Small automated assembly lines pick light parts from nests where there is no room for jaws that slide apart, so the jaws must swing clear. Line builders and their dealers need a compact pneumatic angular gripper, powered by air both ways, that fits existing plates, fingers and switches. It works indoors on filtered air (ISO 8573-1, class 7:4:4) at 5 to 60 °C. The jaws must still press when the fingers are parallel. A lasting light-blue band marks the range.

The maker machines pneumatic components. It cannot grind bores under 3 mm, and assembly is by hand at one bench.

| Need | Target or limit |
|---|---|
| Volume | 4,000 a year |
| Factory cost; dealer list price | €70; €280 |
| Size, jaws shut, no fingers | 115 × 52 × 33 mm |
| Mass | 300 g |
| Swing | 20° ± 1° each jaw |
| Torque per jaw at 6 bar | 1.93 N m opening, 1.78 N m closing |
| Payload, held 10 mm beyond the jaw tips | 0.45 kg at friction 0.2, safety factor 4 |
| Static load per jaw | 90 N lengthwise; 3.6 N m about any axis |
| Opening time at 6 bar | 64 ms |
| Rate | 3 cycles a second |
| Centring of the gripped part | within 0.2 mm |
| Supply | 2 to 8 bar |
| Mounting, base or either wide face | two M4, 25 mm apart, with 7 H8 seats for centring sleeves; side pair 7.5 mm above the base |
| Air connections | two M5, in one narrow face |
| Switches | magnetic, in T-slots 5.2 mm at the mouth, 6.5 mm inside, 5 mm deep, open at the base |
| Fingers | M3, 3 mm dowel, M3, in line at 5.6 mm pitch |

## Design

**What the jaws ask of the air**

The two jaws together need 3.86 N m opening and 3.56 N m closing at 6 bar. Closing is the harder case, because the rod takes area from the piston. At 8 bar everything in the path sees a third more, and if only one finger touches the work, one jaw takes the whole piston force.

A 32 mm bore would leave 0.5 mm walls in the 33 mm thickness. I take 25 mm with a 7 mm rod: 0.6 MPa × 491 mm² = 295 N out, and 0.6 × 452 = 271 N in. I allow 29 N for seal drag and a tenth for rollers and pivots, both estimates.

**Getting enough lever inside 52 mm**

One driver on the rod moves both jaws, so they centre the work. Each jaw has an inner arm with a roller in a slot of the driver. With a level slot only the arm's horizontal reach counts. Closing then needs 1.78 N m / (242 N × 0.45) = 16.3 mm of reach throughout, so a 16.6 mm arm. With the rollers' 6.2 mm flanges just clear of each other, and 6.55 mm outside each pivot for the jaw's hub and the cover, that body is 52.5 mm wide, which is over the limit.

I slope the slots at 45° instead, so the arm's drop counts as well. A 13 mm arm then has an effective lever of 13 × (cos + sin) of its angle below level: 18.4 mm shut at 44°, 17.2 mm open at 24°. The pivots sit 16.3 mm either side of the centre and the body is 45.7 mm wide. The stroke is 6.26 mm.

A 20 mm bore fails here too. It pulls 165 N, which after the same losses leaves 61 N a jaw and asks for a 29 mm lever. At these angles that means 22 mm arms, whose ends would cross at the centre even with the pivots as far out as 52 mm allows.

The jaws shut 2° past parallel, so the piston still has travel left when the fingers are parallel.

The slope has a price: a one-sided grip pushes the driver sideways as hard as the piston pulls, 362 N at 8 bar. The rod should not carry that. The driver's round ends are 25.97 mm across and slide in the housing's 26 mm mouth, which takes the thrust.

**Driver and rollers**

Each jaw carries a 3 mm pin with a flanged 5 mm roller on each end. The flanges are trapped between jaw and driver, so no clips are needed. The maker can't grind a bore under 3 mm, so the jaw's hole stays at 3.00 mm and the pin is bought at 3.014 mm for the press fit.

The slots are ground, and each ends in a wider pocket where the wheel runs out. Between the two pockets a neck 2.8 mm wide is left across two 3.9 mm cheeks. With one jaw taking all of 362 N, the moment is 362 × 9.7 mm. Over 7.8 × 2.8²/6 mm³ that is about 340 MPa, plus 17 MPa of tension, before any notch effect. This calls for case-hardened 16MnCr5. With the jaws open the roller is still 0.4 mm short of the pocket's end, so the piston ends the travel and not the slot.

**One body for cylinder, guide and forks**

The housing is 6061 aluminium. In steel it alone would weigh nearly 470 g against a limit of 300 g for the gripper. At 4,000 a year an extruded profile brings both switch slots with it, where milling them would add two long cuts to every body. A die casting would risk pores in the bore. The profile is sawn, bored, milled and hard anodised all over. Nothing is masked; the running fits are cut 0.025 mm over size for the layer.

The bore is blind. A through bore would need a base cover with its own seal, just where the mounting holes are. The 20.7 mm of solid base holds the M4 threads and the lower air duct instead. The cylinder's own wall is thinnest under pressure at the upper duct's undercut, with 1.7 mm: 0.8 × 13 / 1.7 gives about 6 MPa.

Above a shoulder at 58 mm the housing continues as a slimmer neck with four posts. They form a fork for each jaw and hold its 4 mm dowel. I considered pivots in a moulded top, which would save this milling, but 3.6 N m on short plastic seats is too much. The jaws are 5 mm thick, in hardened 420 stainless, and run between hard anodised flanks with 0.05 mm of play.

**Piston, head and air**

The piston is acetal, so it runs on the hard layer without a guide ring and lets the field of its ring magnet through. At 60 °C it grows about 0.09 mm more than the bore, and its 0.15 mm of play covers that. An aluminium disc traps the magnet. The aluminium head carries the rod seal and a PTFE-lined bush, and a circlip holds it.

Seals are nitrile O-rings. Those on the piston and the head pass a 26 mm mouth untouched and are squeezed by a 20° cone. Each M5 port has a pressed-in throttle with a 0.75 mm orifice; with 0.65 mm the jaws would take about 70 ms to open, 6 ms too long. There are no cables inside; hoses and switches are the customer's.

**Cover and colour**

A black PA6 cap snaps into the housing's mouth with six barbed prongs, at an estimated 20 N on and 75 N off. It shuts in the pivot dowels, so they can be a push fit. Four screws would hold it too, but cost bench time. The blue band is an acetal ring under the cap, coloured through because paint would wear.

**At the bench**

The throttles are pressed into the ports first. The cylinder's parts, the driver and the jaws all enter from the jaw end. Then the rod, head, disc, magnet and piston go in as one unit, followed by the circlip. The driver drops over the rod's flats and takes one M3 screw. The ring comes next, then each jaw with its rollers, its dowel pushed in by hand, and last the cap. Grease is for life. For service the cap pulls off, and a 2 mm hole behind each dowel lets it be knocked out.

**Check against the brief**

- Volume: not shown. The processes suit 4,000 a year, but the hours at the one bench have to be added up.
- Cost and price: not costed. The extruded slots, bought dowels and screwless cap serve them, but parts and labour must be priced before release.
- Size: met, about 102 × 46 × 29.5 mm over the shut jaws, against 115 × 52 × 33 mm.
- Mass: met, 258 g of 300 g.
- Swing: to be tested. It is 20° nominal, but about 0.1 mm of play in slot, roller and pivot can take 0.4° of it, which leaves just under 0.2 mm for errors in the stroke.
- Torque: to be tested. Calculated at the weaker, open end: 2.05 N m opening and 1.87 N m closing. The closing margin is 5% and rests on the assumed drag.
- Payload: to be tested with the torque. 1.87 N m at 40 mm from the pivot gives 47 N a finger; 2 × 0.2 × 47 / 4 = 4.7 N, or 0.48 kg.
- Static load: to be tested, except the 90 N lengthwise. That is met, with 90 / (4 × 5) = 4.5 MPa between dowel and jaw. Side bending spreads over some 10 mm of fork height. A twist about the long axis finds only 5 mm of flank between the bore and the switch slot, which runs on up the neck, so the dowel must share it, and the pressures on both are still to be calculated. About the pivots, with both jaws loaded, the air at 6 bar holds only about half of the 3.6 N m; beyond that the jaws swing to a stop. The brief asks the air for only 1.78 N m closing, so the rest may go to the stop. Rollers and driver then see 3.6 N m / 17.2 mm = 209 N a jaw, less than the 362 N of a one-sided grip.
- Opening time: to be tested. The flow of air sets it, so it falls as the orifice's area grows: 70 ms × (0.65 / 0.75)² gives about 53 ms against 64. The price is a harder blow on the opening stop, with a third more speed and 1.8 times the energy, and the stop has to be proved at that.
- Rate: to be tested. 53 ms plus about 60 ms to close fits easily in 333 ms.
- Centring: to be tested. I estimate 0.1 mm either way from the plays.
- Supply: to be tested. At 2 bar the closing pull is 90 N against 29 N of drag; at 8 bar the driver's neck has to be worked out for notch and fatigue, then proved in a one-sided grip.
- Air quality and temperature: to be tested. Nitrile seals suit both, but at 60 °C the piston keeps only about 0.06 mm of play, before tolerances. If their worst case uses that up, the piston must be made smaller.
- Mounting, ports, switch slots and blue band: met. M4 pairs 25 mm apart with 7 H8 seats, the side pair 7.5 mm up; two M5 in one narrow face; slots 5.2, 6.5 and 5 mm, open at the base; band coloured through. Whether the magnet trips the switches reliably is to be tested.
- Fingers: open. The 5.6 mm pitch and 3 mm dowel hole are there, but the M3 screws get 3.2 mm clearance holes. Buyers must be asked whether their fingers are threaded; if not, the jaw needs the threads.

There are three weak spots, and I accept only the second. The jaws let go if the air fails, and a falling part could hurt someone. The 6.3 mm left within the 52 mm width won't take a piloted check valve, so the instructions must demand one in the customer's hose, close to the port that holds the grip, with a hand vent because it keeps the jaws under pressure when the air is off. It costs the customer extra and may slow the jaws, and how long the seals then keep the grip has to be tested. Until that is known and buyers agree to the valve, the hazard stays open. The jaw slots have no wipers, so this is no gripper for dust or chips. The opening stop is aluminium on aluminium with no cushion, so heavy fingers must run slower. Their permitted mass and speed are not worked out yet, and if the stop fails its test it needs a bumper.

design.py (build123d, millimetres) builds the pieces and their assembly, and ends with product, the parts list, where each made piece names the folder of its shop programs. Its other words: bodies: what moves as one, the first standing still; joins: how the copies of a body hold; joints: a tree, each at 0 in the pose drawn; flexible: thin and springy; stops: copies that meet at the end of a range; loops: pins that close a linkage; order: each copy with the way it comes from, and how far; show: about six seconds of the product at work; along: threaded on before the wire is fixed; yearly: how many are made in a year; spec: the ratings, loads, sizes and flows of such a product; drives: what moves each axis; tools: tool points with their payload.

FILE: design.py
"""Pneumatic angular gripper, size 25: two jaws of 20 degrees each, double-acting, with a piston magnet."""
from math import acos, atan2, cos, degrees, floor, pi, radians, sin, sqrt, tan

from build123d import *


# Pieces are built with Z from the base to the jaws, X across the wide face and Y through the thickness.
HEIGHT, WIDTH, THICK = 101.9, 45.7, 29.5
CROWN_R, CORNER_R = 65, 1  # the narrow faces are crowned
EDGE = 0.3  # broken edges and lead-ins
DRAFT = 0.6  # degrees, on both mouldings
RUN, LEAD = 0.03, 20  # play of the running fits, and degrees of each ramp that an O-ring is pushed over
COAT = 0.025  # hard anodising closes the housing's bores and slots by so much; they are drawn as machined


def ramp(d0, d1, angle=LEAD):
    """Length of a cone between two diameters."""
    return abs(d1 - d0) / 2 / tan(radians(angle))


# Housing
SHOULDER_Z = 58
SLOT_MOUTH, SLOT_W, SLOT_LIP, SLOT_DEPTH, SLOT_R, SLOT_FLOOR_R = 5.2, 6.5, 2, 5, 0.3, 0.6  # T-slot for type 8 cylinder switches
MOUNT_PITCH, MOUNT_Z, MOUNT_D, MOUNT_DRILL = 25, 7.5, 4, 3.3  # M4
SEAT_D, SEAT_DEPTH, SEAT_EDGE = 7, 1.6, 0.2  # 7 H8 for ZBH-7 centring sleeves
MOUNT_THREAD, MOUNT_HOLE = 11.5, 14  # depths from the face
PORT_D, PORT_DRILL, PORT_Y, PORT_ZS = 5, 4.2, -9, (11.7, 43.5)  # M5 x 0.8 air ports: open, close
SPOT_W, SPOT_X, SPOT_R = 9.5, -21.4, 0.2
PORT_THREAD, PORT_DEPTH = 5, 6.5
DUCT_D, THROTTLE_SEAT_D, THROTTLE_SEAT_L = 1.5, 2.5, 3.4
RISER_D, RISER_X, RISER_Z = 5, -3.5, 10.2  # leads the lower duct up to the bore's floor
BORE_D, MOUTH_D, LEAD_Z = 25, 26, 47.9  # H7; the seals pass the mouth untouched and are squeezed by the cone above LEAD_Z
RELIEF_W, RELIEF_BACK = 1.9, 30  # the upper duct ends in an undercut as wide as the mouth, so no seal meets its edge
CLIP_Z, CLIP_GROOVE_D, CLIP_GROOVE_W = 50, 27.2, 1.3  # DIN 472 for a 26 bore
NECK_W, NECK_T, NECK_R, NECK_TOP, NECK_LEAD = 42.2, 26, 1, 77, 0.8  # four posts under the cap
FORK_PLAY, BEVEL_H, BEVEL = 0.05, 4, 30  # the posts guide the jaws' flats, and are bevelled under the cap's shoulders
WINDOW_W = 14  # between the posts, where the bore would leave a skin
CATCH_Z, CATCH_W, CATCH_D, CATCH_RUN = 55.2, 2, 16, 3.5  # two short pockets for the cap's barbs, which can't take the circlip
PIVOT_SEAT_D, PIVOT_REAMED, PIVOT_DRILL, PIVOT_DEPTH, KNOCK_D = 4.025, 24, 3.85, 24.5, 2  # a push fit, to a floor with a knock-out hole

# Jaws, about their pivots, with the blades parallel
PIVOT_X, PIVOT_Z, PIVOT_D, PIVOT_L = 16.3, 72, 4, 24  # the pins stand in the posts, shut in by the cap
JAW_T, BLADE_W, BLADE_X = 5, 10, 18
KNEE_Z, HUB_R, GUARD_R, ROOT_R, TIP_R = 75.3, 5.8, 12.3, 2.5, 0.5  # the guard arc keeps the cap's slot shut
FINGER_Z, FINGER_PITCH, FINGER_DS = 92.8, 5.6, (3.2, 3, 3.2)  # two M3 screws and a 3 H8 dowel for the finger
ARM, ARM_DROP, ARM_R = 13, 42, 3.5  # length, degrees below level, end radius
DRIVE_PIN_D, DRIVE_PIN_L = 3, 12
OVERCLOSE, SWING = 2, 20  # shut, each jaw stands 2 degrees past parallel
PIVOT_PIN_D, PIVOT_LEAD = PIVOT_D + 0.008, 0.6  # m6, at mid-tolerance
DRIVE_PRESS = 0.014  # an oversize pin, since no bore under 3 can be ground
FORK_W = JAW_T + FORK_PLAY + COAT

# Rollers, one on each end of a drive pin; their flanges are caught between the jaw and the driver's cheek
ROLLER_D, ROLLER_BORE, ROLLER_L, FLANGE_D, FLANGE_T, ROLLER_PLAY = 5, 3.045, 3.5, 6.2, 0.5, 0.05

# Slotted driver, from its underside. Its round ends slide in the housing's mouth and take the slots' side thrust
DRIVER_Z, DRIVER_D, DRIVER_T, DRIVER_LAND, DRIVER_EDGE = 51.6, MOUTH_D - RUN, 14, 11.2, 1
DRIVER_H, DRIVER_BASE, HORN_W, GAP_R = 17, 5, 12, 0.5  # the horn ends where the rollers can still come down past it
DRIVER_GAP = JAW_T + 2 * (FLANGE_T + 2 * ROLLER_PLAY)
SLOPE, GUIDE_W, GUIDE_RUNOUT = 45, ROLLER_D + 0.04, 0.8
POCKET_W, POCKET_R = 5.2, 2.1  # each slot ends in a wider pocket, where the grinding wheel runs out and leaves no step
LUG_D, LUG_H, LUG_GAP = 12, 1.2, 5.6  # two lugs take the rod's flats, with room for the rod to find its centre
DRIVER_HOLE_D, SCREW_SEAT_D, SCREW_SEAT_Z = 3.4, 6, 2.4


def drive_pin(opened):
    """Centre (x, z) of the drive pin of the jaw at +X, opened by so many degrees from shut."""
    drop = radians(ARM_DROP + OVERCLOSE - opened)
    return PIVOT_X - ARM * cos(drop), PIVOT_Z - ARM * sin(drop)


(PIN_X, PIN_Z), (PIN_OPEN_X, PIN_OPEN_Z) = drive_pin(0), drive_pin(SWING)
STROKE = floor(100 * (PIN_OPEN_Z - PIN_Z + (PIN_X - PIN_OPEN_X) * tan(radians(SLOPE)))) / 100
GUIDE_IN = (PIN_X - PIN_OPEN_X) / cos(radians(SLOPE)) + GUIDE_RUNOUT  # the middle of the pocket, from the shut pin

# Cylinder head, from its underside
HEAD_D, HEAD_H, NOSE_D, NOSE_H, HEAD_LEAD, RIM_D = 24.94, 9, 20, 3.5, 0.5, 25.9
HEAD_FLOAT = 0.15  # between the circlip and the bore's cone, which stops the head as it is pushed in
HEAD_SEAL, HEAD_GROOVE_D, HEAD_GROOVE_Z, GROOVE_W = (22, 1.5), 22.6, 4.5, 2
ROD_SEAL, ROD_GROOVE_D, ROD_GROOVE_Z, ROD_HOLE_D = (6.5, 1.5), 9.5, 1, 7.2
ROD_BUSH_D, ROD_BUSH_L, ROD_BUSH_WALL, BUSH_PRESS = 9, 5, 0.99, 0.04  # drawn free; pressed in, its bore closes from 7.06 to 7.02
CLIP_T, CLIP_BACK, CLIP_ENDS, CLIP_LUG, CLIP_EYE, CLIP_GAP = 1.2, 2.8, 1.6, 3.8, 2, 6
CLIP_GROOVE_Z = CLIP_Z + CLIP_T - CLIP_GROOVE_W  # the air holds the circlip against the upper flank
HEAD_Z = CLIP_Z - HEAD_H
RIM_Z = LEAD_Z + ramp(BORE_D + COAT, RIM_D) + HEAD_FLOAT - HEAD_Z

# Piston, from its underside
PISTON_D, PISTON_H, SKIRT_H, PAD_D, PAD_H = 24.85, 12, 7.85, 15, 0.5  # the magnet's seat is 0.15 longer than the magnet
PISTON_SEAL, PISTON_GROOVE_D, PISTON_GROOVE_Z, PISTON_GROOVE_W = (21, 2), 21.6, 2.5, 2.6
RECESS_D, RECESS_H = 10, 4.3
STEM_SEAL, STEM_GROOVE_D, STEM_GROOVE_H, STEM_MOUTH_D = (4.8, 1.9), 8, 2.5, 8.9  # ring and gland JIS B 2401 P5
MAGNET_D, MAGNET_BORE, MAGNET_H, MAGNET_SEAT_D = 24, 16, 4, 15.8
DISC_D, DISC_H, DISC_PAD_D = 24, 2, 12
SPIGOT_D, SPIGOT_H = 7.9, 1.4  # the disc's spigot keeps the stem seal below the gland's lead-in
FLOOR_Z = HEAD_Z - STROKE - DISC_H - PISTON_H

# Piston rod, from its lower end
ROD_D, ROD_FIT, ROD_LEAD_D, ROD_LEAD_L, STEM_HOLE_D, STEM_D = 7, -0.02, 6.3, 1, 5, 4.95  # f7: 0.04 of play in the fitted bush
FLATS_W, FLATS_L = 5.5, 1.4  # they hold the rod while either screw is tightened
SCREW_D, SCREW_L, SCREW_DRILL, SCREW_THREAD, SCREW_HOLE = 3, 8, 2.5, 8.5, 10.5  # M3, in both ends
WASHER_D, WASHER_BORE, WASHER_T = 9, 3.2, 0.8
STEM_L = PISTON_H + DISC_H - RECESS_H  # the screw clamps its washer on the steel stem, not on the acetal
ROD_Z = FLOOR_Z + RECESS_H
ROD_L = DRIVER_Z - ROD_Z

# Throttle insert, from the port's floor
THROTTLE_D, THROTTLE_L, THROTTLE_HEAD_D, THROTTLE_HEAD_H = 2.56, 3, 3.8, 0.8  # the shank is knurled
ORIFICE_D, THROTTLE_BORE_D, THROTTLE_BORE_L = 0.75, 1.2, 2.4

# Blue ring and cap, from their undersides
RING_H, TAB_W, TAB_H, KEY_T = 4.2, 5.2, 4, 2.3  # under each tab the ring thickens to a key
TAB_X = WIDTH / 2 - KEY_T - RING_H * tan(radians(DRAFT))  # a tab's back rises from the top edge of its key
KEY_W, WALL = 6.1, 1.5  # the walls leave 0.25 round the neck's foot and 0.1 round its top
CAP_Z = SHOULDER_Z + RING_H
CAP_H, DOME_RX, DOME_RY = 23, 66, 56
BLEND_MID, BLEND_END = 10, 1.5  # the shoulders are full beside the jaws and tight at the corners
JAW_SLOT_W, JAW_SLOT_X = 5.4, 9.7
RIB_XS, RIB_Y, RIB_FOOT, BRIDGE_Z, BRIDGE_KNEE = (-3.6, 0, 3.6), 7.8, 2, 15.5, 2  # ribs bridge the driver and tie the wide walls
PRONG_W, HOOK_Y, HOOK_ROOT, HOOK_T, HOOK_TIP, HOOK_PLAY = 1, 12.7, 3.2, 1.8, 1.4, 0.1  # each rib ends in two prongs
BARB_R, BARB_LAND, BARB_RAMP, BARB_BACK = 13.5, 0.3, 1.9, 15  # the cap goes on with about 20 N and comes off with 75
NOTCH_W = 6  # in the ring, for the middle barbs

UP = (Align.CENTER, Align.CENTER, Align.MIN)
DOWN = (Align.CENTER, Align.CENTER, Align.MAX)
MOUNT_XS = (-MOUNT_PITCH / 2, MOUNT_PITCH / 2)


def sag(radius, offset):
    """How far an arc has fallen at that offset from its crest."""
    return radius - sqrt(radius**2 - offset**2)


def cone(d, angle=140):
    """Height of a drill's point."""
    return d / 2 / tan(radians(angle / 2))


def outline(width, thick, corner, z=0):
    """The gripper's section: flat wide faces and crowned narrow ones."""
    x, y = width / 2 - sag(CROWN_R, thick / 2), thick / 2
    with BuildSketch(Plane.XY.offset(z)) as section:
        with BuildLine():
            for s in (1, -1):
                ThreePointArc((s * x, -s * y), (s * width / 2, 0), (s * x, s * y))
                Line((s * x, s * y), (-s * x, s * y))
        make_face()
        fillet(section.vertices(), corner)
    return section.sketch


def extrusion():
    """The housing's extruded profile, with a switch slot in each narrow face."""
    with BuildSketch() as profile:
        add(outline(WIDTH, THICK, CORNER_R))
        with PolarLocations(WIDTH / 2 - SLOT_LIP, 2):
            Rectangle(2 * SLOT_LIP, SLOT_MOUTH, align=(Align.MIN, Align.CENTER), mode=Mode.SUBTRACT)
            Rectangle(SLOT_DEPTH - SLOT_LIP, SLOT_W, align=(Align.MAX, Align.CENTER), mode=Mode.SUBTRACT)
        corners = [v for v in profile.vertices() if abs(v.Y) < SLOT_W]
        fillet([v for v in corners if abs(v.X) > WIDTH / 2 - SLOT_DEPTH + SLOT_R], SLOT_R)
        fillet([v for v in profile.vertices() if abs(v.X) < WIDTH / 2 - SLOT_DEPTH + SLOT_R], SLOT_FLOOR_R)
    return profile.sketch


def turned(points):
    """A solid of revolution about Z from (diameter, z) corners."""
    with BuildPart() as piece:
        with BuildSketch(Plane.XZ):
            with BuildLine():
                Polyline([(d / 2, z) for d, z in points], close=True)
            make_face()
        revolve(axis=Axis.Z)
    return piece.part


def mounting_hole(drilled):
    """Sleeve seat and M4 thread, from a face at z = 0 downward."""
    return turned([
        (0, 0), (SEAT_D + COAT + 2 * SEAT_EDGE, 0), (SEAT_D + COAT, -SEAT_EDGE), (SEAT_D + COAT, -SEAT_DEPTH),
        (MOUNT_D + 2 * SEAT_EDGE, -SEAT_DEPTH), (MOUNT_D, -SEAT_DEPTH - SEAT_EDGE), (MOUNT_D, -MOUNT_THREAD),
        (MOUNT_DRILL, -MOUNT_THREAD), (MOUNT_DRILL, -drilled), (0, -drilled - cone(MOUNT_DRILL))])


def air_port(duct):
    """M5 thread, throttle seat and duct, from the spot face at z = 0 downward."""
    seat = PORT_DEPTH + THROTTLE_SEAT_L
    return turned([
        (0, 0), (PORT_D + 2 * EDGE, 0), (PORT_D, -EDGE), (PORT_D, -PORT_THREAD), (PORT_DRILL, -PORT_THREAD),
        (PORT_DRILL, -PORT_DEPTH), (THROTTLE_SEAT_D, -PORT_DEPTH), (THROTTLE_SEAT_D, -seat),
        (DUCT_D, -seat - cone(THROTTLE_SEAT_D - DUCT_D)), (DUCT_D, -duct), (0, -duct - cone(DUCT_D))])


def bore_profile():
    """(diameter, z) corners from the top down: mouth, lead-in, the head's land, the duct's undercut and the cylinder."""
    bore, mouth = BORE_D + COAT, MOUTH_D + COAT
    low, high = PORT_ZS[1] - RELIEF_W / 2, PORT_ZS[1] + RELIEF_W / 2
    return [(mouth + 2 * EDGE, NECK_TOP), (mouth, NECK_TOP - EDGE), (mouth, LEAD_Z + ramp(bore, mouth)), (bore, LEAD_Z),
            (bore, high + ramp(bore, mouth, RELIEF_BACK)), (mouth, high), (mouth, low), (bore, low - ramp(bore, mouth)), (bore, FLOOR_Z)]


def pivot_seat():
    """Reamed through both posts to a flat floor, from the neck's face at z = 0 downward."""
    d = PIVOT_SEAT_D + COAT
    return turned([
        (0, 0), (d + 2 * EDGE, 0), (d, -EDGE), (d, -PIVOT_REAMED), (PIVOT_DRILL, -PIVOT_REAMED), (PIVOT_DRILL, -PIVOT_DEPTH),
        (KNOCK_D, -PIVOT_DEPTH), (KNOCK_D, -NECK_T), (0, -NECK_T)])


DUCT_L = RISER_X - RISER_D / 4 - SPOT_X
PORT_FACE = Plane((SPOT_X, PORT_Y, 0), x_dir=(0, 0, 1), z_dir=(-1, 0, 0))
CATCH_Y = (CLIP_GROOVE_D - CATCH_D) / 2


def make_housing():
    with BuildPart() as housing:
        extrude(extrusion(), NECK_TOP)
        chamfer(housing.edges().group_by(Axis.Z)[0], SEAT_EDGE)
        with BuildPart(mode=Mode.INTERSECT) as stepped:
            Box(2 * WIDTH, 2 * THICK, SHOULDER_Z, align=UP)
            extrude(outline(NECK_W, NECK_T, NECK_R, SHOULDER_Z), NECK_TOP - SHOULDER_Z)
            chamfer(stepped.edges().group_by(Axis.Z)[-1], NECK_LEAD)
        # Forks for the jaws, opened beside them for the ring's keys, and the windows between the posts
        with Locations((0, 0, SHOULDER_Z)):
            Box(WIDTH, FORK_W, NECK_TOP, align=UP, mode=Mode.SUBTRACT)
            with GridLocations(WIDTH - SLOT_LIP, 0, 2, 1):
                Box(SLOT_DEPTH, SLOT_W, NECK_TOP, align=UP, mode=Mode.SUBTRACT)
            Box(WINDOW_W, THICK, NECK_TOP, align=UP, mode=Mode.SUBTRACT)
        with BuildSketch(Plane.YZ):
            with Locations((0, NECK_TOP)):
                Trapezoid(FORK_W + 2 * EDGE, EDGE, 45, rotation=180, align=(Align.CENTER, Align.MIN))
        extrude(amount=WIDTH, both=True, mode=Mode.SUBTRACT)
        with BuildSketch(Plane.XZ):
            with Locations(Location((NECK_W / 2, NECK_TOP - BEVEL_H), BEVEL)):
                Rectangle(BEVEL_H, 2 * BEVEL_H, align=(Align.MIN, Align.MIN))
            mirror(about=Plane.YZ)
        extrude(amount=THICK, both=True, mode=Mode.SUBTRACT)
        with Locations([Location((x, NECK_T / 2, PIVOT_Z), (-90, 0, 0)) for x in (-PIVOT_X, PIVOT_X)]):
            add(pivot_seat(), mode=Mode.SUBTRACT)
        # Blind bore, with the circlip's groove and the pockets for the cap's barbs
        add(turned([(0, NECK_TOP), *bore_profile(), (0, FLOOR_Z)]), mode=Mode.SUBTRACT)
        with Locations((0, 0, CLIP_GROOVE_Z)):
            Cylinder(CLIP_GROOVE_D / 2, CLIP_GROOVE_W, align=UP, mode=Mode.SUBTRACT)
        with BuildSketch(Plane.XY.offset(CATCH_Z)):
            with GridLocations(0, 2 * CATCH_Y, 1, 2):
                SlotCenterToCenter(CATCH_RUN, CATCH_D)
        extrude(amount=-CATCH_W, mode=Mode.SUBTRACT)
        # Mounting holes in the base and through the wide faces
        with Locations([Location((x, 0, 0), (180, 0, 0)) for x in MOUNT_XS]):
            add(mounting_hole(MOUNT_HOLE), mode=Mode.SUBTRACT)
        with Locations([Location((x, s * THICK / 2, MOUNT_Z), (-s * 90, 0, 0)) for x in MOUNT_XS for s in (1, -1)]):
            add(mounting_hole(THICK / 2 + 1), mode=Mode.SUBTRACT)
        # Air ports, with spot faces that run out at the edge
        with BuildPart(mode=Mode.SUBTRACT) as spots:
            with BuildSketch(PORT_FACE):
                with Locations([(z, -SPOT_W / 2) for z in PORT_ZS]):
                    SlotCenterToCenter(SPOT_W, SPOT_W, rotation=90)
            extrude(amount=SLOT_LIP)
            fillet(spots.edges().group_by(Axis.X)[-1], SPOT_R)
        with Locations([PORT_FACE * Pos(z, 0) for z in PORT_ZS]):
            add(air_port(DUCT_L), mode=Mode.SUBTRACT)
        with Locations((RISER_X, PORT_Y, 0)):
            add(turned([(0, RISER_Z - cone(RISER_D)), (RISER_D, RISER_Z), (RISER_D, FLOOR_Z), (0, FLOOR_Z)]), mode=Mode.SUBTRACT)
    return housing.part


def ring_opening():
    with BuildPart() as opening:
        extrude(outline(WIDTH - 2 * WALL, THICK - 2 * WALL, CORNER_R), RING_H, taper=DRAFT)
        with BuildSketch():  # lets the cap's hooks pass
            Rectangle(NOTCH_W, 2 * BARB_R + EDGE)
        extrude(amount=RING_H, taper=DRAFT)
        with BuildSketch():  # keys, which stand in the forks
            with PolarLocations(WIDTH / 2 - KEY_T, 2):
                Rectangle(KEY_T, KEY_W, align=(Align.MIN, Align.CENTER))
        extrude(amount=RING_H, taper=-DRAFT, mode=Mode.SUBTRACT)
    return opening.part


def make_blue_ring():
    with BuildPart() as ring:
        extrude(outline(WIDTH, THICK, CORNER_R), RING_H + TAB_H, taper=DRAFT)
        # Only a tab under each jaw keeps the full height; it narrows upward on all four sides
        with BuildSketch(Plane.XY.offset(RING_H)):
            Rectangle(2 * TAB_X, THICK)
            with GridLocations(0, TAB_W + THICK, 1, 2):
                Rectangle(2 * WIDTH, THICK)
        extrude(amount=TAB_H, taper=-DRAFT, mode=Mode.SUBTRACT)
        add(ring_opening(), mode=Mode.SUBTRACT)
    return ring.part


def dome(width, thick, height, wall=0):
    """The cap's outside, or its room: arches lofted through the thickness, between drafted wide faces."""
    lean, arches = tan(radians(DRAFT)), []
    for k in range(-4, 5):
        y = k / 4 * (thick / 2 + 0.1)
        foot, crest = width / 2 - sag(CROWN_R, y), height - sag(DOME_RY - wall, y)
        eaves = crest - sag(DOME_RX - wall, foot)
        blend = BLEND_END + (BLEND_MID - wall - BLEND_END) * (1 - (k / 4) ** 2)
        x = foot - lean * eaves
        with BuildSketch(Plane.XZ.offset(-y)) as arch:
            with BuildLine():
                Polyline((-x, eaves), (-foot, 0), (foot, 0), (x, eaves))
                ThreePointArc((x, eaves), (0, crest), (-x, eaves))
            make_face()
            fillet(arch.vertices().group_by(Axis.Y)[-1], blend)
        arches.append(arch.sketch)
    with BuildPart() as solid:
        loft(arches)
        with BuildSketch(Plane.YZ):
            Trapezoid(thick, 2 * height, 90 - DRAFT, align=(Align.CENTER, Align.MIN))
        extrude(amount=width, both=True, mode=Mode.INTERSECT)
        flanks = [f for f in solid.faces() if abs(f.normal_at().Y) > 0.99]
        fillet([e for f in flanks for e in f.edges() if e.center().Z > 1], CORNER_R)
    return solid.part


def cap_outside():
    return dome(WIDTH, THICK, CAP_H)


def cap_room():
    return dome(WIDTH - 2 * WALL, THICK - 2 * WALL, CAP_H - WALL, WALL)


def prong_face(x):
    """Y of the outer face of the prongs at x, which stand round the bore."""
    return HOOK_Y - sag(MOUTH_D / 2, x)


def cap_rib(x):
    """A rib bridges the cap from one wide wall to the other, and runs on through the ring as two prongs with barbs."""
    lean, wall, face, barb = tan(radians(DRAFT)), (THICK - WALL) / 2, prong_face(x), BARB_R - HOOK_Y
    crown, catch = CAP_H - WALL / 2, CATCH_Z - HOOK_PLAY - CAP_Z
    eaves, crest = crown - sag(DOME_RY, wall), catch - barb * tan(radians(BARB_BACK))
    tip, leg = crest - BARB_LAND - BARB_RAMP, RIB_Y - lean * BRIDGE_Z
    side = [(wall, eaves), (wall, 0), (face, 0), (face, catch), (face + barb, crest), (face + barb, crest - BARB_LAND),
            (face - HOOK_T + HOOK_TIP, tip), (face - HOOK_T, tip), (face - HOOK_ROOT, 0), (RIB_Y, RIB_FOOT),
            (leg, BRIDGE_Z - BRIDGE_KNEE), (leg - BRIDGE_KNEE, BRIDGE_Z)]
    with BuildPart() as rib:
        with BuildSketch(Plane.YZ):
            with BuildLine():
                Polyline(side + [(-y, z) for y, z in reversed(side)])
                ThreePointArc((-wall, eaves), (0, crown), (wall, eaves))
            make_face()
        extrude(amount=WIDTH / 2, both=True)
        with BuildSketch(Plane.XZ):
            with Locations((x, CAP_H)):
                Trapezoid(PRONG_W + 2 * lean * (CAP_H - tip), CAP_H - tip, 90 - DRAFT, rotation=180, align=(Align.CENTER, Align.MIN))
        extrude(amount=THICK, both=True, mode=Mode.INTERSECT)
    return rib.part


def cap_hooks():
    with BuildPart() as hooks:
        add([cap_rib(x) for x in RIB_XS])
    return hooks.part


def jaw_slots():
    with BuildPart() as slots:
        with BuildSketch():
            with PolarLocations(JAW_SLOT_X + CAP_H * tan(radians(DRAFT)), 2):
                Rectangle(WIDTH / 2, JAW_SLOT_W, align=(Align.MIN, Align.CENTER))
        extrude(amount=CAP_H, taper=-DRAFT)
    return slots.part


def make_cap():
    with BuildPart() as cap:
        add(cap_outside())
        add(cap_room(), mode=Mode.SUBTRACT)
        add(jaw_slots(), mode=Mode.SUBTRACT)
        add(cap_hooks())
    return cap.part


ARM_END = (-ARM * cos(radians(ARM_DROP)), -ARM * sin(radians(ARM_DROP)))
PIN_HOLES = [((0, 0), PIVOT_PIN_D + RUN), (ARM_END, DRIVE_PIN_D)]
FINGER_HOLES = [((BLADE_X - PIVOT_X, FINGER_Z - PIVOT_Z + k * FINGER_PITCH), d) for k, d in zip((-1, 0, 1), FINGER_DS)]


def jaw_outline():
    """The jaw about its pivot: X outward, Y toward the tip."""
    inner, outer, tip = BLADE_X - PIVOT_X - BLADE_W / 2, BLADE_X - PIVOT_X + BLADE_W / 2, HEIGHT - PIVOT_Z
    knee, root = Vector(outer, KNEE_Z - PIVOT_Z), Vector(inner, sqrt(GUARD_R**2 - inner**2))
    at = lambda radius, angle: Vector(radius, 0).rotate(Axis.Z, angle)
    crank = degrees(atan2(knee.Y, knee.X) - acos(HUB_R / knee.length))
    belly = ARM_DROP - 180 + degrees(acos((HUB_R - ARM_R) / ARM))
    throat = at(GUARD_R, 180 + ARM_DROP - degrees(acos((ARM**2 + GUARD_R**2 - ARM_R**2) / (2 * ARM * GUARD_R))))
    heel = Vector(ARM_END) + at(ARM_R, belly)
    with BuildSketch() as plate:
        with BuildLine():
            Polyline(root, (inner, tip), (outer, tip), knee, at(HUB_R, crank))
            RadiusArc(at(HUB_R, crank), at(HUB_R, belly), HUB_R)
            Line(at(HUB_R, belly), heel)
            ThreePointArc(heel, Vector(ARM_END) + at(ARM_R, 180 + ARM_DROP), throat)
            RadiusArc(throat, root, GUARD_R)
        make_face()
        fillet([plate.vertices().sort_by_distance(p)[0] for p in (root, throat)], ROOT_R)
        fillet(plate.vertices().group_by(Axis.Y)[-1], TIP_R)
    return plate.sketch


def make_jaw():
    with BuildPart() as jaw:
        extrude(jaw_outline(), JAW_T / 2, both=True)
        for centre, d in PIN_HOLES + FINGER_HOLES:
            with Locations(centre):
                Hole(d / 2)
        chamfer([e for f in jaw.faces().filter_by(Plane.XY) for w in f.inner_wires() for e in w.edges()], EDGE)
    return jaw.part


def make_roller():
    with BuildPart() as roller:
        Cylinder(ROLLER_D / 2, ROLLER_L, align=UP)
        chamfer(roller.edges().filter_by(GeomType.CIRCLE).sort_by(Axis.Z)[-1], SEAT_EDGE)
        Cylinder(FLANGE_D / 2, FLANGE_T, align=UP)
        Hole(ROLLER_BORE / 2)
        chamfer(roller.edges().filter_by(GeomType.CIRCLE).sort_by(SortBy.RADIUS)[:2], SEAT_EDGE)
    return roller.part


def make_slotted_driver():
    with BuildPart() as driver:
        Cylinder(DRIVER_D / 2, DRIVER_LAND, align=UP)
        chamfer(driver.edges().filter_by(GeomType.CIRCLE), EDGE)
        Box(MOUTH_D, DRIVER_T, DRIVER_LAND, align=UP, mode=Mode.INTERSECT)
        Box(HORN_W, DRIVER_T, DRIVER_H, align=UP)
        chamfer(driver.edges().filter_by(Axis.Y).group_by(Axis.Z)[-1], DRIVER_EDGE)
        Cylinder(LUG_D / 2, LUG_H, align=DOWN)
        Box(MOUTH_D, LUG_GAP, LUG_H, align=DOWN, mode=Mode.SUBTRACT)
        with BuildSketch(Plane.YZ):  # the gap for the jaws' arms, and the lead-ins of both gaps
            with Locations((0, DRIVER_BASE)):
                RectangleRounded(DRIVER_GAP, DRIVER_H, GAP_R, align=(Align.CENTER, Align.MIN))
            with Locations((0, DRIVER_H)):
                Trapezoid(DRIVER_GAP + 2 * EDGE, EDGE, 45, rotation=180, align=(Align.CENTER, Align.MIN))
            with Locations((0, -LUG_H)):
                Trapezoid(LUG_GAP + 2 * EDGE, EDGE, 45, align=(Align.CENTER, Align.MIN))
        extrude(amount=MOUTH_D, both=True, mode=Mode.SUBTRACT)
        # The guide slots rise outward and are open there, to take the rollers
        with BuildSketch(Plane.XZ):
            with Locations(Location((PIN_X, PIN_Z - DRIVER_Z), SLOPE)):
                with Locations((-GUIDE_IN, 0)):
                    Rectangle(GUIDE_IN + MOUTH_D / 2, GUIDE_W, align=(Align.MIN, Align.CENTER))
                    SlotOverall(POCKET_W, 2 * POCKET_R, rotation=90)
            mirror(about=Plane.YZ)
        extrude(amount=DRIVER_T, both=True, mode=Mode.SUBTRACT)
        with Locations((0, 0, DRIVER_BASE + GAP_R)):
            CounterBoreHole(DRIVER_HOLE_D / 2, SCREW_SEAT_D / 2, DRIVER_BASE + GAP_R - SCREW_SEAT_Z)
    return driver.part


def screw_hole():
    """M3 thread, from an end of the rod at z = 0 upward."""
    return turned([(0, 0), (SCREW_D, 0), (SCREW_D, SCREW_THREAD), (SCREW_DRILL, SCREW_THREAD), (SCREW_DRILL, SCREW_HOLE),
                   (0, SCREW_HOLE + cone(SCREW_DRILL))])


def make_piston_rod():
    shank = ROD_D + ROD_FIT
    with BuildPart() as rod:
        add(turned([(0, 0), (STEM_D - 2 * SEAT_EDGE, 0), (STEM_D, SEAT_EDGE), (STEM_D, STEM_L), (ROD_LEAD_D, STEM_L),
                    (shank, STEM_L + ROD_LEAD_L), (shank, ROD_L - EDGE), (shank - 2 * EDGE, ROD_L), (0, ROD_L)]))
        with Locations(Pos(), Location((0, 0, ROD_L), (180, 0, 0))):
            add(screw_hole(), mode=Mode.SUBTRACT)
        with Locations([(0, s * (FLATS_W + ROD_D) / 2, ROD_L) for s in (1, -1)]):
            Box(ROD_D, ROD_D, FLATS_L, align=DOWN, mode=Mode.SUBTRACT)
    return rod.part


def gland_profile():
    """(diameter, z) corners of the stem seal's gland, from the piston's top down."""
    floor = -SPIGOT_H - STEM_GROOVE_H
    return [(STEM_MOUTH_D, 0), (STEM_GROOVE_D, -ramp(STEM_GROOVE_D, STEM_MOUTH_D)), (STEM_GROOVE_D, floor),
            (STEM_HOLE_D + 2 * EDGE, floor), (STEM_HOLE_D, floor - EDGE)]


def make_piston():
    with BuildPart() as piston:
        add(turned([
            (0, 0), (PAD_D, 0), (PAD_D, PAD_H), (PISTON_D - 2 * EDGE, PAD_H), (PISTON_D, PAD_H + EDGE),
            (PISTON_D, SKIRT_H - EDGE), (PISTON_D - 2 * EDGE, SKIRT_H), (MAGNET_SEAT_D, SKIRT_H),
            (MAGNET_SEAT_D, PISTON_H - EDGE), (MAGNET_SEAT_D - 2 * EDGE, PISTON_H), (0, PISTON_H)]))
        with BuildSketch(Plane.XY.offset(PISTON_GROOVE_Z)):
            Circle(BORE_D / 2)
            Circle(PISTON_GROOVE_D / 2, mode=Mode.SUBTRACT)
        extrude(amount=PISTON_GROOVE_W, mode=Mode.SUBTRACT)
        Cylinder(RECESS_D / 2, RECESS_H, align=UP, mode=Mode.SUBTRACT)
        with Locations((0, 0, PISTON_H)):
            add(turned([(0, 0), *gland_profile(), (STEM_HOLE_D, -PISTON_H), (0, -PISTON_H)]), mode=Mode.SUBTRACT)
    return piston.part


def make_piston_disc():
    with BuildPart() as disc:
        Cylinder(DISC_D / 2, DISC_H - PAD_H, align=UP)
        chamfer(disc.edges().filter_by(GeomType.CIRCLE).sort_by(Axis.Z)[-1], EDGE)
        Cylinder(DISC_PAD_D / 2, DISC_H, align=UP)
        Cylinder(SPIGOT_D / 2, SPIGOT_H, align=DOWN)
        with Locations((0, 0, DISC_H)):
            CounterSinkHole(STEM_HOLE_D / 2, STEM_HOLE_D / 2 + SEAT_EDGE, counter_sink_angle=90)
    return disc.part


def make_cylinder_head():
    seat = HEAD_H - ROD_BUSH_L
    with BuildPart() as head:
        add(turned([
            (ROD_HOLE_D, 0), (NOSE_D - 2 * HEAD_LEAD, 0), (NOSE_D, HEAD_LEAD), (NOSE_D, NOSE_H), (HEAD_D - 2 * EDGE, NOSE_H),
            (HEAD_D, NOSE_H + EDGE), (HEAD_D, RIM_Z - ramp(HEAD_D, RIM_D)), (RIM_D, RIM_Z), (RIM_D, HEAD_H),
            (ROD_BUSH_D + 2 * EDGE, HEAD_H), (ROD_BUSH_D, HEAD_H - EDGE), (ROD_BUSH_D, seat), (ROD_HOLE_D, seat)]))
        with BuildSketch(Plane.XY.offset(HEAD_GROOVE_Z)):
            Circle(MOUTH_D / 2)
            Circle(HEAD_GROOVE_D / 2, mode=Mode.SUBTRACT)
        with BuildSketch(Plane.XY.offset(ROD_GROOVE_Z)):
            Circle(ROD_GROOVE_D / 2)
        extrude(amount=GROOVE_W, mode=Mode.SUBTRACT)
    return head.part


def make_throttle():
    with BuildPart() as throttle:
        Cylinder(THROTTLE_D / 2, THROTTLE_L, align=DOWN)
        chamfer(throttle.edges().filter_by(GeomType.CIRCLE).sort_by(Axis.Z)[0], SEAT_EDGE)
        Cylinder(THROTTLE_HEAD_D / 2, THROTTLE_HEAD_H, align=UP)
        end = THROTTLE_BORE_L - THROTTLE_L
        add(turned([(0, -THROTTLE_L), (THROTTLE_BORE_D, -THROTTLE_L), (THROTTLE_BORE_D, end), (0, end + cone(THROTTLE_BORE_D))]), mode=Mode.SUBTRACT)
        Hole(ORIFICE_D / 2)
    return throttle.part


# Bought parts


def make_dowel(d, length, lead=EDGE):
    with BuildPart() as dowel:
        Cylinder(d / 2, length)
        chamfer(dowel.edges().filter_by(GeomType.CIRCLE), lead)
    return dowel.part


def make_tube(d, bore, length):
    with BuildPart() as tube:
        Cylinder(d / 2, length, align=UP)
        Hole(bore / 2)
    return tube.part


def make_o_ring(bore, cord):
    with BuildPart() as o_ring:
        Torus((bore + cord) / 2, cord / 2)
    return o_ring.part


def make_circlip():
    radius = CLIP_GROOVE_D / 2
    eye_r = radius - CLIP_LUG / 2 - 0.1
    eye_x = CLIP_GAP / 2 + CLIP_LUG / 2 - 0.2
    with BuildPart() as circlip:
        with BuildSketch():
            Circle(radius)
            with Locations((0, (CLIP_BACK - CLIP_ENDS) / 2)):
                Circle(radius - (CLIP_BACK + CLIP_ENDS) / 2, mode=Mode.SUBTRACT)
            with Locations([(s * eye_x, sqrt(eye_r**2 - eye_x**2)) for s in (1, -1)]):
                Circle(CLIP_LUG / 2)
                Circle(CLIP_EYE / 2, mode=Mode.SUBTRACT)
            Rectangle(CLIP_GAP, CLIP_GROOVE_D, align=(Align.CENTER, Align.MIN), mode=Mode.SUBTRACT)
        extrude(amount=CLIP_T)
    return circlip.part


def make_screw():
    with BuildPart() as screw:
        Cylinder(5.5 / 2, SCREW_D, align=UP)
        Cylinder(SCREW_D / 2, SCREW_L, align=DOWN)
        with BuildSketch(Plane.XY.offset(SCREW_D)):
            RegularPolygon(2.5 / 2, 6, major_radius=False)
        extrude(amount=-1.3, mode=Mode.SUBTRACT)
    return screw.part


LYING = Location(Plane((0, 0, THICK / 2), x_dir=(0, 1, 0), z_dir=(1, 0, 0)))
SIDES = [LYING * Rot(0, 0, 180), LYING]  # jaw A on the port side, then jaw B
JAWS = [side * Pos(PIVOT_X, 0, PIVOT_Z) * Rot(90, 0, 0) * Rot(0, 0, OVERCLOSE) for side in SIDES]


def on_axis(z):
    return LYING * Pos(0, 0, z)


def point(x, y, z, place=LYING):
    return [round(v, 3) for v in (place * Pos(x, y, z)).position]


if __name__ == "__main__":
    jaw, roller, throttle, screw = make_jaw(), make_roller(), make_throttle(), make_screw()
    pivot_pin, drive_dowel = make_dowel(PIVOT_PIN_D, PIVOT_L, PIVOT_LEAD), make_dowel(DRIVE_PIN_D + DRIVE_PRESS, DRIVE_PIN_L)
    assembly = Compound(children=[
        LYING * make_housing(),  # Housing-1
        on_axis(SHOULDER_Z) * make_blue_ring(),  # Blue ring-1
        on_axis(CAP_Z) * make_cap(),  # Cap-1
        *[place * jaw for place in JAWS],  # Jaw
        *[LYING * Location((x, (NECK_T + PIVOT_L) / 2 - PIVOT_DEPTH, PIVOT_Z), (90, 0, 0)) * pivot_pin for x in (-PIVOT_X, PIVOT_X)],  # Pivot pin
        *[place * Pos(ARM_END) * drive_dowel for place in JAWS],  # Drive pin
        *[place * Pos(ARM_END) * Rot(flip, 0, 0) * Pos(0, 0, JAW_T / 2 + ROLLER_PLAY) * roller for place in JAWS for flip in (0, 180)],  # Roller
        on_axis(DRIVER_Z) * make_slotted_driver(),  # Slotted driver-1
        on_axis(DRIVER_Z + SCREW_SEAT_Z) * screw,  # Driver screw-1
        on_axis(ROD_Z) * make_piston_rod(),  # Piston rod-1
        on_axis(FLOOR_Z) * make_piston(),  # Piston-1
        on_axis(FLOOR_Z + SKIRT_H) * make_tube(MAGNET_D, MAGNET_BORE, MAGNET_H),  # Magnet-1
        on_axis(FLOOR_Z + PISTON_H) * make_piston_disc(),  # Piston disc-1
        on_axis(FLOOR_Z + PISTON_GROOVE_Z + PISTON_GROOVE_W / 2) * make_o_ring(*PISTON_SEAL),  # Piston seal-1
        on_axis(FLOOR_Z + PISTON_H - SPIGOT_H - STEM_GROOVE_H / 2) * make_o_ring(*STEM_SEAL),  # Stem seal-1
        on_axis(FLOOR_Z + RECESS_H - WASHER_T) * make_tube(WASHER_D, WASHER_BORE, WASHER_T),  # Piston washer-1
        on_axis(FLOOR_Z + RECESS_H - WASHER_T) * Rot(180, 0, 0) * screw,  # Piston screw-1
        on_axis(HEAD_Z) * make_cylinder_head(),  # Cylinder head-1
        on_axis(HEAD_Z + HEAD_GROOVE_Z + GROOVE_W / 2) * make_o_ring(*HEAD_SEAL),  # Head seal-1
        on_axis(HEAD_Z + ROD_GROOVE_Z + GROOVE_W / 2) * make_o_ring(*ROD_SEAL),  # Rod seal-1
        on_axis(CLIP_Z - ROD_BUSH_L) * make_tube(ROD_BUSH_D + BUSH_PRESS, ROD_BUSH_D + BUSH_PRESS - 2 * ROD_BUSH_WALL, ROD_BUSH_L),  # Rod bush-1
        on_axis(CLIP_Z) * Rot(0, 0, -60) * make_circlip(),  # Circlip-1
        *[LYING * PORT_FACE.location * Pos(z, 0, -PORT_DEPTH) * throttle for z in PORT_ZS],  # Throttle
    ])

# Air: 2 to 8 bar from a 5/2 valve outside. The port at the base opens the jaws, the other shuts them. The 0.75 throttles give
# about 53 ms to open and 60 ms to shut. There is no electric part: the user's switches slide into the slots and sense the magnet.
# Greased for life at assembly: a pneumatic grease that suits NBR on the bore, the rod and the four O-rings, and a lithium
# high-pressure grease with MoS2 in the rollers and their slots, on the pivot pins, in the forks and on the driver's round ends.
# The seals drag 29 N, rollers and pivots take a tenth, and the effective lever is 18.4 shut and 17.2 open.
BAR, MOST_BAR, OPENING_S = 6, 8, 0.064
PUSH = BAR / 10 * pi / 4 * BORE_D**2  # 295 N: 4.4 N m on both jaws together when shut, 4.1 when open
PULL = BAR / 10 * pi / 4 * (BORE_D**2 - ROD_D**2)  # 271 N: 4.0 N m when shut, 3.7 when open
AHEAD, BACK = [1, 0, 0], [-1, 0, 0]
GUIDES = [[round(sin(radians(SLOPE)), 5), round(s * cos(radians(SLOPE)), 5), 0] for s in (-1, 1)]
TIPS = [point(BLADE_X - PIVOT_X, FINGER_Z - PIVOT_Z, 0, place) for place in JAWS]


def o_ring(size):
    return {"bought": f"ORING {size[0]}x{size[1]}", "material": "rubber NBR", "finish": "black rubber"}


def screw_thread(z0, z1):
    return {"male": False, "d": SCREW_D, "pitch": 0.5, "from": [0, 0, z0], "to": [0, 0, z1]}


product = {
    "name": "Pneumatic angular gripper, size 25",
    "yearly": 4000,
    "pieces": {
        "Housing": {"folder": "housing", "material": "aluminium 6061-T6", "finish": "anodised aluminium"},
        "Blue ring": {"folder": "blue_ring", "material": "acetal (POM)", "finish": "#4aa3ee plastic"},
        "Cap": {"folder": "cap", "material": "PA6", "finish": "#38383d plastic"},
        "Jaw": {"folder": "jaw", "material": "stainless steel 420", "finish": "stainless steel"},
        "Roller": {"folder": "roller", "material": "bearing steel 100Cr6", "finish": "steel"},
        "Slotted driver": {"folder": "slotted_driver", "material": "case-hardening steel 16MnCr5", "finish": "blackened steel"},
        "Piston rod": {"folder": "piston_rod", "material": "stainless steel 303", "finish": "stainless steel",
                       "threads": [screw_thread(0, SCREW_THREAD), screw_thread(ROD_L, ROD_L - SCREW_THREAD)]},
        "Piston": {"folder": "piston", "material": "acetal (POM)", "finish": "white plastic"},
        "Piston disc": {"folder": "piston_disc", "material": "aluminium 6061-T6", "finish": "aluminium"},
        "Cylinder head": {"folder": "cylinder_head", "material": "aluminium 6061-T6", "finish": "aluminium"},
        "Throttle": {"folder": "throttle", "material": "stainless steel 303", "finish": "stainless steel"},
        "Pivot pin": {"bought": "hardened and ground dowel pin ISO 8734 4 m6 x 24", "material": "bearing steel 100Cr6", "finish": "steel"},
        "Drive pin": {"bought": "hardened and ground oversize dowel pin 3.014 x 12, within 0.002", "material": "bearing steel 100Cr6", "finish": "steel"},
        # The rod bush is of steel lined with PTFE
        "Rod bush": {"bought": "wrapped PTFE-lined plain bush ISO 3547 7 x 9 x 5", "material": "steel", "finish": "steel"},
        "Magnet": {"bought": "bonded ferrite ring magnet 24 x 16 x 4, axial", "material": "ferrite", "finish": "dark grey plastic", "grams": 3.7},
        "Circlip": {"bought": "internal circlip DIN 472 26 x 1.2", "material": "spring steel", "finish": "blackened steel", "flexible": True},
        "Piston screw": {"bought": f"ISO4762 M{SCREW_D}x{SCREW_L}"},
        "Driver screw": {"bought": f"ISO4762 M{SCREW_D}x{SCREW_L}"},
        "Piston washer": {"bought": "large washer ISO 7093 M3", "material": "steel", "finish": "zinc steel"},
        "Piston seal": o_ring(PISTON_SEAL),
        "Stem seal": o_ring(STEM_SEAL),
        "Head seal": o_ring(HEAD_SEAL),
        "Rod seal": o_ring(ROD_SEAL),
    },
    "bodies": {
        "frame": ["Housing-1"],
        "piston": ["Piston-1", "Piston disc-1", "Magnet-1", "Piston seal-1", "Stem seal-1", "Piston washer-1", "Piston screw-1", "Piston rod-1",
                   "Slotted driver-1", "Driver screw-1"],
        "jaw A": ["Jaw-1", "Drive pin-1"],
        "jaw B": ["Jaw-2", "Drive pin-2"],
        "rollers A": ["Roller-1", "Roller-2"],
        "rollers B": ["Roller-3", "Roller-4"],
    },
    "joins": [
        *[[f"Drive pin-{k}", f"Jaw-{k}", "press"] for k in (1, 2)],
        *[[f"Throttle-{k}", "Housing-1", "press"] for k in (1, 2)],
        ["Rod bush-1", "Cylinder head-1", "press"],
        ["Piston screw-1", "Piston rod-1", "glue"],
        ["Driver screw-1", "Piston rod-1", "glue"],
        ["Circlip-1", "Housing-1", "snap"],
        ["Cap-1", "Housing-1", "snap"],
    ],
    "joints": [
        {"name": "stroke", "type": "slide", "on": "frame", "moves": "piston", "at": point(0, 0, FLOOR_Z + SKIRT_H / 2), "axis": AHEAD, "range": [0, STROKE]},
        {"name": "jaw A", "type": "hinge", "on": "frame", "moves": "jaw A", "at": point(0, 0, 0, JAWS[0]), "axis": [0, 0, -1], "range": [0, SWING]},
        {"name": "jaw B", "type": "hinge", "on": "frame", "moves": "jaw B", "at": point(0, 0, 0, JAWS[1]), "axis": [0, 0, 1], "range": [0, SWING]},
        *[{"name": f"rollers {k}", "type": "hinge", "on": f"jaw {k}", "moves": f"rollers {k}", "at": point(*ARM_END, 0, place), "axis": [0, 0, 1]}
          for k, place in zip("AB", JAWS)],
    ],
    "loops": [{"between": ["piston", body], "type": "slot", "at": point(*ARM_END, 0, place), "axis": [0, 0, 1], "along": along}
              for body, place, along in zip(("rollers A", "rollers B"), JAWS, GUIDES)],
    "stops": [
        {"joint": "stroke", "at": 0, "between": ["Piston-1", "Housing-1"]},
        {"joint": "stroke", "at": STROKE, "between": ["Piston disc-1", "Cylinder head-1"]},
    ],
    "drives": [{"joint": "stroke", "by": ["Housing-1", "Piston-1"], "rated": round(PULL), "peak": round(PULL * MOST_BAR / BAR), "speed": round(STROKE / OPENING_S), "brake": False}],
    "tools": [{"on": "Jaw-1", "at": TIPS[0], "payload_kg": 0.45}],
    "order": [
        {"put": ["Housing-1"]},
        {"put": ["Throttle-1", "Throttle-2"], "from": [0, -1, 0], "travel": 15},
        {"group": "cylinder unit", "steps": [
            {"put": ["Piston rod-1"]},
            {"group": "head", "steps": [
                {"put": ["Cylinder head-1"]},
                {"put": ["Rod seal-1", "Head seal-1"], "from": BACK, "travel": 12},
                {"put": ["Rod bush-1"], "from": AHEAD, "travel": 10}]},
            {"put": ["@head"], "from": BACK, "travel": 30},
            {"put": ["Piston disc-1"], "from": BACK, "travel": 15},
            {"put": ["Stem seal-1"], "from": BACK, "travel": 10},
            {"group": "piston", "steps": [
                {"put": ["Piston-1"]},
                {"put": ["Piston seal-1"], "from": BACK, "travel": 8},
                {"put": ["Magnet-1"], "from": AHEAD, "travel": 8}]},
            {"put": ["@piston"], "from": BACK, "travel": 15},
            {"put": ["Piston washer-1"], "from": BACK, "travel": 8},
            {"put": ["Piston screw-1"], "from": BACK, "travel": 15}]},
        {"put": ["@cylinder unit"], "from": AHEAD, "travel": 60},
        {"put": ["Circlip-1"], "from": AHEAD, "travel": 30},
        # The driver's screw is tightened with the driver in its guide, held by its flats through the windows
        {"put": ["Slotted driver-1"], "from": AHEAD, "travel": 30},
        {"put": ["Driver screw-1"], "from": AHEAD, "travel": 35},
        {"put": ["Blue ring-1"], "from": AHEAD, "travel": 25},
        *[step for k, along, upper, lower in zip((1, 2), GUIDES, (1, 4), (2, 3)) for step in (
            {"group": f"jaw {k}", "steps": [
                {"put": [f"Jaw-{k}"]},
                {"put": [f"Drive pin-{k}"], "from": [0, 0, 1], "travel": 12},
                {"put": [f"Roller-{upper}"], "from": [0, 0, 1], "travel": 6},
                {"put": [f"Roller-{lower}"], "from": [0, 0, -1], "travel": 6}]},
            {"put": [f"@jaw {k}"], "path": [[2.4 * v for v in along], [25, 0, 0]]},
            {"put": [f"Pivot pin-{k}"], "from": [0, 0, 1], "travel": 30})],
        {"put": ["Cap-1"], "from": AHEAD, "travel": 45},
    ],
    "show": [
        {"move": {"stroke": STROKE}, "seconds": 1.2},
        {"move": {"stroke": STROKE / 4}, "seconds": 1},
        {"move": {"stroke": STROKE / 4}, "seconds": 0.8},
        {"move": {"stroke": STROKE}, "seconds": 0.8},
        {"move": {"stroke": 0}, "seconds": 0.8},
        {"move": {"stroke": STROKE}, "seconds": 0.6},
        {"move": {"stroke": 0}, "seconds": 0.8},
    ],
    "spec": {
        "size": [HEIGHT, WIDTH, THICK],
        "grams": 258,
        "mates": [["Housing-1", "M5"], ["Housing-1", "M4"]],
        "work": [{"drive": "stroke", "by": "fluid", "out": "jaw A", "travel": SWING, "newtons": torque, "rated": round(force)}
                 for torque, force in ((3860, PUSH), (3560, PULL))],
        "loads": [
            {"in": "Housing-1", "bar": MOST_BAR},
            *[{"on": f"Jaw-{k}", "newtons": 90, "way": AHEAD, "at": at} for k, at in zip((1, 2), TIPS)],
            {"joint": "jaw A", "newton_metres": 3.6}],
        "flows": [{"of": "air", "bar": BAR, "in": point(SPOT_X + 1, PORT_Y, z), "out": point(0, -11, room), "bore": ORIFICE_D}
                  for z, room in zip(PORT_ZS, (FLOOR_Z + PAD_H / 2, HEAD_Z - 2))],
    },
}
